Teaching and routine laboratories keep batches of glass test tubes on the bench and move them, tubes and all, between water bath, refrigerator, incubator and steriliser. We want to sell them a plain wire test tube rack at the cheap end of the market.

1. It holds 40 round-bottomed tubes upright, in any mix from 16 x 100 mm to 20 x 150 mm. Each is loaded from above without moving its neighbours, and a 20 mm tube drops in under its own weight.
2. A 16 mm tube leans no more than 10 degrees. A 100 mm long tube stands at least 15 mm above the rack, so that fingers can take it.
3. The footprint is at most 270 x 120 mm, to suit our customers' baths and shelves. One hand must span the width to lift the empty rack.
4. A filled tube weighs up to 50 g. The standing rack bears twice the full load without lasting bend. Full, it is carried by two hands, one at each end.
5. It stands on a 10 degree slope without tipping, however it is part filled.
6. It weighs no more than 300 g empty.
7. It works from -80 °C to 121 °C, including steam sterilising for 20 minutes. It meets bath water, 70% ethanol and dilute bleach, and is rinsed after use. It must drain, with no pocket that holds water.
8. We need 20,000 a year. Low cost matters more than long life; a worn rack is replaced.
9. The maker is a wire-goods shop. It can build simple jigs and fixtures, but there is no money for press tools or moulds, and no labour for fitting loose parts by hand.

The designer's answer:

**What forty tubes ask of the wire**

Forty tubes at 0.5 N weigh 20 N, so the floor must bear 40 N in the overload case. In carrying, rack and tubes weigh 22.7 N, or 11.35 N at each end. The tubes differ by 4 mm in diameter, so a cell that frees the largest lets the smallest lean. The guide spacing has to limit that lean.

**Four rows of ten**

The cell pitch is 23.6 mm. Less a 1.8 mm wire and two 0.12 mm coats, that leaves 21.56 mm for a 20 mm tube. Four rows of ten measure 241 x 100 mm over the frames.

| Choice | Alternative | Why it loses |
|---|---|---|
| 4 x 10 cells | 5 x 8 | One more row makes the rack 129 mm wide; the limit is 120 mm |
| Two guide decks over a floor | One guide deck | The foot can slide along its row, and a 16 mm tube can lean up to about 40° |
| Guide decks 51 mm apart | 39 mm apart, with the middle deck halfway up | A 16 mm tube with its foot out of the slot can lean about 12° |
| 3.2 mm frames, 1.8 mm grids | 1.8 mm throughout | The bottom frame would see 211 N·mm / 0.573 mm³ = 368 MPa, above the 235 MPa yield |
| | 3.2 mm throughout | The grids alone would weigh about 350 g |
| Posts outside the frames | Posts inside | Beside a tube the outer cell would shrink to 19.6 mm |
| Coated mild steel | Bare stainless steel | It would survive scratches, but the wire costs more, and price comes first here |

**Keeping a thin tube upright**

The levels lie at 3, 30 and 81 mm above the bench. A seated 16 mm tube leans most along its row, in an end column. There the coated gap is 21.76 mm and the two contact points are 49.5 mm apart in height: 21.76 = 16/cos θ + 49.5 tan θ gives θ = 6.5°. Across the row the floor holds its foot, and the play at the top deck allows only about 3°; together that is about 7° towards a corner. If the foot comes to rest outside its pair of floor wires, the tube can lean across the row as well: 22.06 = 16/cos θ + 48.8 tan θ gives 6.9°, or √(6.5² + 6.9²) = 9.5° in all. This is why the middle deck lies low: halfway up, it would allow about 12°. The price is that an askew tube finds a wrong cell more easily. A tube 0.4 mm under size would already lean 10.2°, which is too much, so the lean has to be measured with the thinnest tubes sold as 16 mm.

The top of the guide wires is at 84.1 mm. A 16 mm tube's bottom rests at about 5.2 mm, so a 100 mm tube stands 21 mm proud. A much taller rack would use up that finger room.

**A floor that centres round bottoms**

Each row sits on a pair of wires, 8.4 mm between centres. The round bottom settles between them and is centred across the row. The clear slot is 6.4 mm after coating, and the gap between rows is 13.2 mm, so a 16 mm tube cannot fall through.

Four ties carry these eight wires. They lie under the lines between cells, two cells apart, clear of the tube bottoms.

- **Tie:** each takes 8 N in overload, 1 N from each floor wire. With ends free to turn, the moment is 4 x 48.4 - (7.6 + 16 + 31.2 + 39.6) = 99 N·mm. In 1.8 mm wire that is 99 / 0.573 = 173 MPa, against 235 MPa. A 1.6 mm wire would reach 247 MPa.
- **Two ties instead of four:** each would take about 13.3 N and see some 290 MPa.
- **Floor wire:** a simple span between ties sees 0.5 N x 11.8 mm / 0.573 mm³ = 10 MPa. Sag of the ties adds some.

**Frames and posts**

The bottom frame hangs between posts 165.2 mm apart. At mid-length its side sees 10 x 82.6 - 4 x (70.8 + 23.6) - 2 x 118.9 = 211 N·mm, or 211 / 3.22 = 65 MPa.

The full rack is carried by a wire handle at each end. On the bare frame, 20 mm tubes in the end cells would leave fingertips a ledge only about 4 mm deep, and a full rack could slip. The handle stands out 12 mm and makes the ledge about 16 mm deep.

- **Handle:** a hand at its middle gives at most 11.35 x 70.8 / 4 = 201 N·mm, or 62 MPa.
- **Top frame:** the grip lies 48.3 mm past the posts, so each side sees 11.35 / 2 x 48.3 = 274 N·mm, or 85 MPa.
- **Handle welds:** the handle lies under the frame, so lifting presses the two together. The 12 mm reach also bends each weld by 11.35 / 2 x 12 = 68 N·mm, or about 57 MPa over a contact 2.3 mm across.

The posts stand one and a half cells from each end. Half a cell from the ends they would more than double the bottom frame's mid-length moment. At 82.6 mm from the middle they also fall halfway between cross wires, which leaves room for electrodes. Their lower ends are the feet and hold the frame wire 1.4 mm off the bench, or 1.0 mm under the weld bead.

**Straight wires that land on one frame**

Two layers of wire must both reach the frame. Bending the ends of one layer would add operations to at least 10 wires a rack. Instead the layers are welded nearly flush: they sink together by 1.1 mm, half each, so their centres are only 0.7 mm apart. The long wires then sink 0.3 mm onto the frame and the short ones 1.0 mm.

With a lighter set-down of 0.54 mm at the crossings, the short wires would have to sink 1.56 mm of their 1.8 mm at the frame. The deeper crossing weld is the price of straight wire.

**Five blanks for 45 wires**

| Piece | Count | Material | Process and what it asks |
|---|---|---|---|
| Frame | 3 | Mild steel S235, 3.2 mm | Four bends on a wire former, ends butt welded; one radius, seam on a straight |
| Post | 4 | Same, 3.2 x 84 mm | Straightened, cut, chamfered; equal lengths so that the rack does not rock |
| Handle | 2 | Same, 3.2 x 92 mm | Two bends on the wire former, to the frame's radius |
| Floor tie | 4 | Same, 1.8 x 100 mm | Straightened and cut; no bends |
| Cross wire | 18 | Same, 1.8 x 100 mm | The tie's blank |
| Floor wire | 8 | Same, 1.8 x 241 mm | Straightened and cut; no bends |
| Long wire | 6 | Same, 1.8 x 241 mm | The floor wire's blank |

At 20,000 racks a year, resistance welding in a grooved jig suits the repeated crossings and needs no filler or fasteners. It asks for bare, clean wire and access from both sides. The coat is 0.12 mm of blue epoxy powder, baked on after the last weld. Wire and powder are bought; there are no bought components.

**From flat decks to a rack**

1. Bend the three frames and close them by butt welds.
2. Floor: lay a frame in the jig, then four ties, then eight floor wires, and weld.
3. Each guide deck: lay a frame, then nine cross wires, then three long wires, and weld.
4. Stack the three levels on spacers in a fixture, with the cells in line.
5. Bring two posts to each long side from outside, and weld each one to all three frames.
6. Bring a handle up under each end of the top frame, and weld both its legs.
7. Clean, coat and bake.

**Check against the brief**

| Need | Verdict |
|---|---|
| 40 tubes; 20 mm drops in | Met: the tightest cell, beside the frame's weld bead, is 21.4 mm clear after coating |
| Loaded without moving neighbours | Missed beside leaning 16 x 150 mm tubes: two that lean into a free cell from both sides leave only about 10 mm at their tops, so they may have to be nudged upright. Will the buyer accept that? Two 16 x 100 mm tubes leave 25.6 - 2 x 22 x tan 6.5° = 20.6 mm, which lets a 20 mm tube in |
| 16 mm tube leans 10° at most | Met by calculation: 9.5° towards a corner if the foot is out of its slot, and about 7° for a seated tube. Missed by tubes 0.4 mm under size, at 10.2°: the thinnest are to be measured, and if they are that small the guide decks must stand further apart |
| 100 mm tube 15 mm proud | Met: 21 mm |
| Footprint 270 x 120 mm; one-hand span | Footprint met: about 265 x 106 mm with handles and coat. The hand spans 100 mm over the top frame, which is still to be tried with small hands |
| Twice the full load | Met by calculation: 173 MPa in the ties, 65 MPa in the frame, yield 235 MPa; the welds are to be tested |
| Carried full by the ends | Strength met by calculation: 85 MPa in the top frame, 62 MPa in the handles. The welds are to be tested, and so is the grip on the handles, with a full rack |
| 10° slope, part filled | Met: about 21° with the three end columns full of 150 mm tubes. Those tubes balance over the posts, so tan θ = 2.7 x 82.6 / (6 x 80 + 2.7 x 39) |
| 300 g empty | Met: 269 g of steel; the coat adds about 10 g |
| Drains | Met: open round wire throughout |
| -80 to 121 °C, steam, bath water, ethanol, bleach | To be tested on coated racks |
| 20,000 a year, no press tools or moulds, no loose parts | Tools and loose parts: met by wire forming, jigs and welding. The yearly number isn't shown: 174 resistance welds a rack make about 3.5 million a year, and the shop's welding time has to be worked out |
| Low cost | Not costed; wire, welding and coating have to be priced before release |

**What this design gives up**

- There are no braces. A sideways push is borne by bending of the posts and twisting of their twelve welds. The rack is not meant for a shaker.
- The crossings sink by about 31% of a diameter in each wire, which is deep for this kind of weld. The short wires' ends sink deeper still, by 1.0 mm or 56%, onto the frame. Weld settings need proving; if the ends don't hold, one layer must have bent ends after all.
- A chip in the coat exposes steel that rusts. The sheared wire ends are likely to go first, since powder lies thin on edges.
- A tube put in askew can enter the neighbouring cell of the middle deck and wedge. It must be raised and straightened.
- The cells are loose for 16 mm tubes. Neighbours can lean against each other or into a free cell, and a foot set down askew can miss its slot.
- A 13 mm tube can slip between two rows of the floor, so that size is excluded.

**Next**

Release waits for the prices, the welding time and the tests that the table leaves open, among them the handles with a full rack and the lean of the thinnest tubes, and for the buyer's answer on 16 x 150 mm tubes. Nothing in the model keeps those from leaning over a free cell; if the buyer won't have them nudged, closer guidance has to be worked out.

design.py (build123d, millimetres) builds the pieces and their assembly, and ends with product, the parts list, where each made piece names the folder of its shop programs. Its other words: joins: how the copies of a body hold; order: each copy with the way it comes from, and how far; carries: the load of its use; yearly: how many are made in a year; spec: the ratings, loads, sizes and flows of such a product.

FILE: design.py
"""Test tube rack of welded, epoxy-coated steel wire: 4 x 10 places for tubes up to 20 mm."""

from build123d import *


# Wire
HEAVY_D = 3.2  # frames, posts and handles
LIGHT_D = 1.8  # grids and floor: two straight cut lengths, which end flush with the frame's outline
STEEL = "mild steel S235"
COAT_UM = 120  # epoxy powder, thickness
COLOUR = "#62b5e0 paint"  # blue epoxy powder, baked on

# Frames and posts
LENGTH = 241  # outside
WIDTH = 100  # outside
CORNER_R = 7  # on the wire's centre line
LOWER_PITCH = 27  # floor to middle deck
GUIDE_PITCH = 51  # middle deck to top deck, which limits a thin tube's lean
POST_OVERHANG = 3  # past the centres of the bottom and top frames; the lower ends are the feet
POST_CHAMFER = 0.3
POST_CELLS = 1.5  # from each end of the rack
HANDLE_OUT = 12  # centre of the grip past the centre of the frame's end

COLUMNS = 10
ROWS = 4
PITCH = 23.6
SLOT = 8.4  # between the centres of the two floor wires that seat a row of tubes

# Resistance welds: every wire is laid in round and straight, and the electrodes sink it onto the one that it crosses
POST_SETDOWN = 0.15 * HEAVY_D  # post and frame give half each
MESH_SETDOWN = 1.1  # light wires give half each, and cross so nearly flush that both layers land on the frame
LONG_SETDOWN = 0.3  # a long wire on the frame, which stays round because the light wire heats first
FLASH_D, FLASH_H = 3.8, 1.4  # the pad of metal squeezed out round a crossing
END_FLASH_D = 3  # and round a short wire's end
BEAD_D, BEAD_L = 4, 3  # the upset of the butt weld that closes a frame

FRAME_X = (LENGTH - HEAVY_D) / 2
FRAME_Y = (WIDTH - HEAVY_D) / 2
SEAM_Y = -PITCH / 2  # the butt weld lies in the frame's left end, between two wires
POST_LENGTH = LOWER_PITCH + GUIDE_PITCH + 2 * POST_OVERHANG
POST_X = (COLUMNS / 2 - POST_CELLS) * PITCH
HANDLE_Y = (ROWS - 1) / 2 * PITCH  # the legs, clear of the long wires and the butt weld
FLOOR_Z = POST_OVERHANG
MIDDLE_Z = FLOOR_Z + LOWER_PITCH
TOP_Z = MIDDLE_Z + GUIDE_PITCH

# Centre distances as welded
POST_RISE = HEAVY_D - POST_SETDOWN  # post on frame
LAYER_RISE = LIGHT_D - MESH_SETDOWN  # long wire on short wire
LONG_RISE = (HEAVY_D + LIGHT_D) / 2 - LONG_SETDOWN  # long wire on frame
SHORT_RISE = LONG_RISE - LAYER_RISE  # short wire on frame


def spaced(count, pitch):
    """Even places about the middle."""
    return [(n - (count - 1) / 2) * pitch for n in range(count)]


LONG_YS = spaced(ROWS - 1, PITCH)
CROSS_XS = spaced(COLUMNS - 1, PITCH)
TIE_XS = CROSS_XS[1::2]
FLOOR_YS = [row + side for row in spaced(ROWS, PITCH) for side in spaced(2, SLOT)]


def weld_seat(d, rise):
    """The hollow in a wire along x, where an equal wire crosses it at that height and the two meet half way."""
    with BuildPart() as seat:
        with BuildSketch(Plane.XZ):
            with Locations((0, rise)):
                Circle(d / 2)
            Rectangle(d, abs(rise), mode=Mode.SUBTRACT)
        extrude(amount=d, both=True)
    return seat.part


def flash(d):
    """A round pad of squeezed-out metal."""
    with BuildPart() as pad:
        Cylinder(d / 2, FLASH_H)
        fillet(pad.edges().filter_by(GeomType.CIRCLE), FLASH_H / 3)
    return pad.part


def crossing_flash(rise):
    """A light wire's own half of the pad, which fills the corners beside the wire that crosses at that height."""
    pad = flash(FLASH_D)
    with BuildPart() as half:
        with Locations((0, 0, rise / 2)):
            add(pad)
        split(bisect_by=Plane.XY.offset(rise / 2), keep=Keep.BOTTOM if rise > 0 else Keep.TOP)
        with Locations((0, 0, rise)):
            Cylinder(LIGHT_D / 2, 2 * FLASH_D, rotation=(90, 0, 0), mode=Mode.SUBTRACT)
    return half.part


def light_wire(length, crossings, rise, over_frame, end_flash=None):
    """A straight wire along x, as welded to the wires that cross it at that rise and to the frame under its ends."""
    seat, corners, ends = weld_seat(LIGHT_D, rise), crossing_flash(rise), spaced(2, length - HEAVY_D)
    with BuildPart() as wire:
        Cylinder(LIGHT_D / 2, length, rotation=(0, 90, 0))
        with Locations([(x, 0) for x in crossings]):
            add(seat, mode=Mode.SUBTRACT)
            add(corners)
        with Locations([(x, 0) for x in ends]):
            if end_flash:
                add(end_flash)
            with Locations((0, 0, -over_frame)):
                Cylinder(HEAVY_D / 2, 2 * HEAVY_D, rotation=(90, 0, 0), mode=Mode.SUBTRACT)
    return wire.part


def post_blank():
    with BuildPart() as wire:
        Cylinder(HEAVY_D / 2, POST_LENGTH, rotation=(0, 90, 0))
        chamfer(wire.faces().filter_by(GeomType.PLANE).edges(), POST_CHAMFER)
    return wire.part


def make_frame():
    seat = weld_seat(HEAVY_D, -POST_RISE)
    with BuildPart() as frame:
        with BuildLine():
            corners = (-FRAME_X, -FRAME_Y), (FRAME_X, -FRAME_Y), (FRAME_X, FRAME_Y), (-FRAME_X, FRAME_Y)
            FilletPolyline(*corners, radius=CORNER_R, close=True)
        with BuildSketch(Plane.XZ):
            with Locations((-FRAME_X, 0)):
                Circle(HEAVY_D / 2)
        sweep()
        with BuildSketch():
            with Locations((-FRAME_X + BEAD_D / 4, SEAM_Y)):
                RectangleRounded(BEAD_D / 2, BEAD_L, BEAD_D / 8)
        revolve(axis=Axis((-FRAME_X, 0, 0), (0, 1, 0)))
        # The wire former leaves the frame round here, and the posts' welds press these seats
        with Locations([Pos(x, side * FRAME_Y) * Rot(X=side * 90) for side in (-1, 1) for x in (-POST_X, POST_X)]):
            add(seat, mode=Mode.SUBTRACT)
    return frame.part


def make_post():
    blank, seat = post_blank(), weld_seat(HEAVY_D, -POST_RISE)
    with BuildPart() as post:
        add(blank)
        # The post's x points down once it stands
        with Locations([(POST_LENGTH / 2 - z, 0) for z in (FLOOR_Z, MIDDLE_Z, TOP_Z)]):
            add(seat, mode=Mode.SUBTRACT)
    return post.part


def make_handle():
    """A flat U, whose legs end flush with the inside of the frame's end wire, which crosses over them at x = 0."""
    with BuildPart() as handle:
        with BuildLine():
            inner = -HEAVY_D / 2
            corners = (inner, -HANDLE_Y), (HANDLE_OUT, -HANDLE_Y), (HANDLE_OUT, HANDLE_Y), (inner, HANDLE_Y)
            FilletPolyline(*corners, radius=CORNER_R)
        with BuildSketch(Plane.YZ.offset(inner)):
            with Locations((-HANDLE_Y, 0)):
                Circle(HEAVY_D / 2)
        sweep()
        # Drawn with the whole set-down in the handle, so that the three frames stay alike
        with Locations((0, 0, POST_RISE)):
            Cylinder(HEAVY_D / 2, 2 * (HANDLE_Y + HEAVY_D), rotation=(90, 0, 0), mode=Mode.SUBTRACT)
    return handle.part


def make_long_wire():
    return light_wire(LENGTH, CROSS_XS, -LAYER_RISE, LONG_RISE)


def make_floor_wire():
    return light_wire(LENGTH, TIE_XS, -LAYER_RISE, LONG_RISE)


def make_cross_wire():
    return light_wire(WIDTH, LONG_YS, LAYER_RISE, SHORT_RISE, flash(END_FLASH_D))


def make_floor_tie():
    return light_wire(WIDTH, FLOOR_YS, LAYER_RISE, SHORT_RISE, flash(END_FLASH_D))


if __name__ == "__main__":
    frame, post, handle = make_frame(), make_post(), make_handle()
    long_wire, cross_wire = make_long_wire(), make_cross_wire()
    floor_tie, floor_wire = make_floor_tie(), make_floor_wire()
    across, upright = Rot(Z=90), Rot(Y=90)
    assembly = Compound(children=[
        *[Pos(0, 0, z) * frame for z in (FLOOR_Z, MIDDLE_Z, TOP_Z)],  # Frame
        *[Rot(Z=side) * Pos(FRAME_Y + POST_RISE, x, POST_LENGTH / 2) * upright * post for side in (-90, 90) for x in (-POST_X, POST_X)],  # Post
        *[Pos(x, 0, FLOOR_Z + SHORT_RISE) * across * floor_tie for x in TIE_XS],  # Floor tie
        *[Pos(0, y, FLOOR_Z + LONG_RISE) * floor_wire for y in FLOOR_YS],  # Floor wire
        *[Pos(0, y, z + LONG_RISE) * long_wire for z in (MIDDLE_Z, TOP_Z) for y in LONG_YS],  # Long wire
        *[Pos(x, 0, z + SHORT_RISE) * across * cross_wire for z in (MIDDLE_Z, TOP_Z) for x in CROSS_XS],  # Cross wire
        *[Rot(Z=turn) * Pos(FRAME_X, 0, TOP_Z - POST_RISE) * handle for turn in (0, 180)],  # Handle
    ])


def copies(piece, count, batch=0):
    return [f"{piece}-{batch * count + n + 1}" for n in range(count)]


def welds(these, those):
    """A resistance weld wherever one of these crosses one of those."""
    return [[a, b, "weld"] for a in these for b in those]


def deck_welds(frame, lower, upper):
    return welds(lower + upper, [frame]) + welds(upper, lower)


def deck_steps(frame, lower, upper):
    return [{"put": [frame]}, *({"put": layer, "from": [0, 0, 1], "travel": 20} for layer in (lower, upper))]


def weight_act(act, mate, start, end, newtons, by, **hands):
    """A straight move up or down in which the hand feels only weight."""
    curve = [[start, newtons], [end, newtons]]
    return {"act": act, "mate": mate, "from": start, "to": end, "by": [by], "curve": curve, "source": "worked", **hands}


COATED = {"material": STEEL, "finish": COLOUR}
FORGED = {**COATED, "set": True}  # laid in round, and forged by the electrodes as it is welded
FRAMES, POSTS, HANDLES = copies("Frame", 3), copies("Post", 4), copies("Handle", 2)
FLOOR_WIRES = copies("Floor wire", len(FLOOR_YS))
DECKS = {  # frame, lower wires, upper wires
    "floor": (FRAMES[0], copies("Floor tie", len(TIE_XS)), FLOOR_WIRES),
    "middle deck": (FRAMES[1], copies("Cross wire", len(CROSS_XS)), copies("Long wire", len(LONG_YS))),
    "top deck": (FRAMES[2], copies("Cross wire", len(CROSS_XS), 1), copies("Long wire", len(LONG_YS), 1)),
}

# Handling
TUBE = "test tube 20x150"
TUBE_N = 0.5  # weight of a filled tube
FULL_N = COLUMNS * ROWS * TUBE_N
RACK_N = 2.7
TUBE_TRAVEL = 80  # from the floor until the tube is clear of the top deck
LIFT = 100
ONE_HAND = {"grip": FRAMES[2], "at": [0, 0, TOP_Z]}  # spans both long sides, so that it lifts over the centre of mass
TWO_HANDS = {"grip": HANDLES[0], "at": [FRAME_X + HANDLE_OUT, 0, TOP_Z - POST_RISE], "hold": HANDLES[1]}  # one at each end

product = {
    "name": "Wire test tube rack, 40 places",
    "yearly": 20000,
    "pieces": {
        "Frame": {"folder": "frame", **COATED},
        "Post": {"folder": "post", **FORGED},
        "Floor tie": {"folder": "floor_tie", **FORGED},
        "Floor wire": {"folder": "floor_wire", **FORGED},
        "Long wire": {"folder": "long_wire", **FORGED},
        "Cross wire": {"folder": "cross_wire", **FORGED},
        "Handle": {"folder": "handle", **FORGED},
    },
    # Each frame comes to the jig already closed by its butt weld
    "joins": [weld for deck in DECKS.values() for weld in deck_welds(*deck)] + welds(POSTS, FRAMES) + welds(HANDLES, FRAMES[2:]),
    "order": [
        *({"group": name, "steps": deck_steps(*deck)} for name, deck in DECKS.items()),
        {"put": ["@floor"]},
        # The welding fixture's spacers carry the guide decks until the posts are on
        *({"put": [deck], "from": [0, 0, 1], "travel": 20} for deck in ("@middle deck", "@top deck")),
        {"put": POSTS[:2], "from": [0, -1, 0], "travel": 20},
        {"put": POSTS[2:], "from": [0, 1, 0], "travel": 20},
        {"put": HANDLES, "from": [0, 0, -1], "travel": 20},
    ],
    "carries": [{"on": FLOOR_WIRES, "newtons": 2 * FULL_N}],  # proof load: twice forty filled tubes
    "spec": {
        "size": [2 * (FRAME_X + HANDLE_OUT) + HEAVY_D, WIDTH + 2 * POST_RISE, TOP_Z + LONG_RISE + LIGHT_D / 2],
        "grams": 269,
        "mates": [],
        "wetted": [],  # the sample stays in its tube
        "meets": ["water", "ethanol", "bleach", "autoclave"],
        "range_c": [-80, 121],
        "acts": [
            weight_act("set down", "bench", LIFT, 0, -RACK_N, "the rack's weight", **ONE_HAND),
            weight_act("tube into hole", TUBE, TUBE_TRAVEL, 0, -TUBE_N, "the tube's weight", hold=POSTS[0]),
            weight_act("carry full", "bench", 0, LIFT, (RACK_N + FULL_N) / 2, "half the weight of the rack and forty filled tubes", **TWO_HANDS),
            weight_act("tube from hole", TUBE, 0, TUBE_TRAVEL, TUBE_N, "the tube's weight", hold=FRAMES[2]),
            weight_act("lift", "bench", 0, LIFT, RACK_N, "the rack's weight", **ONE_HAND),
        ],
    },
}
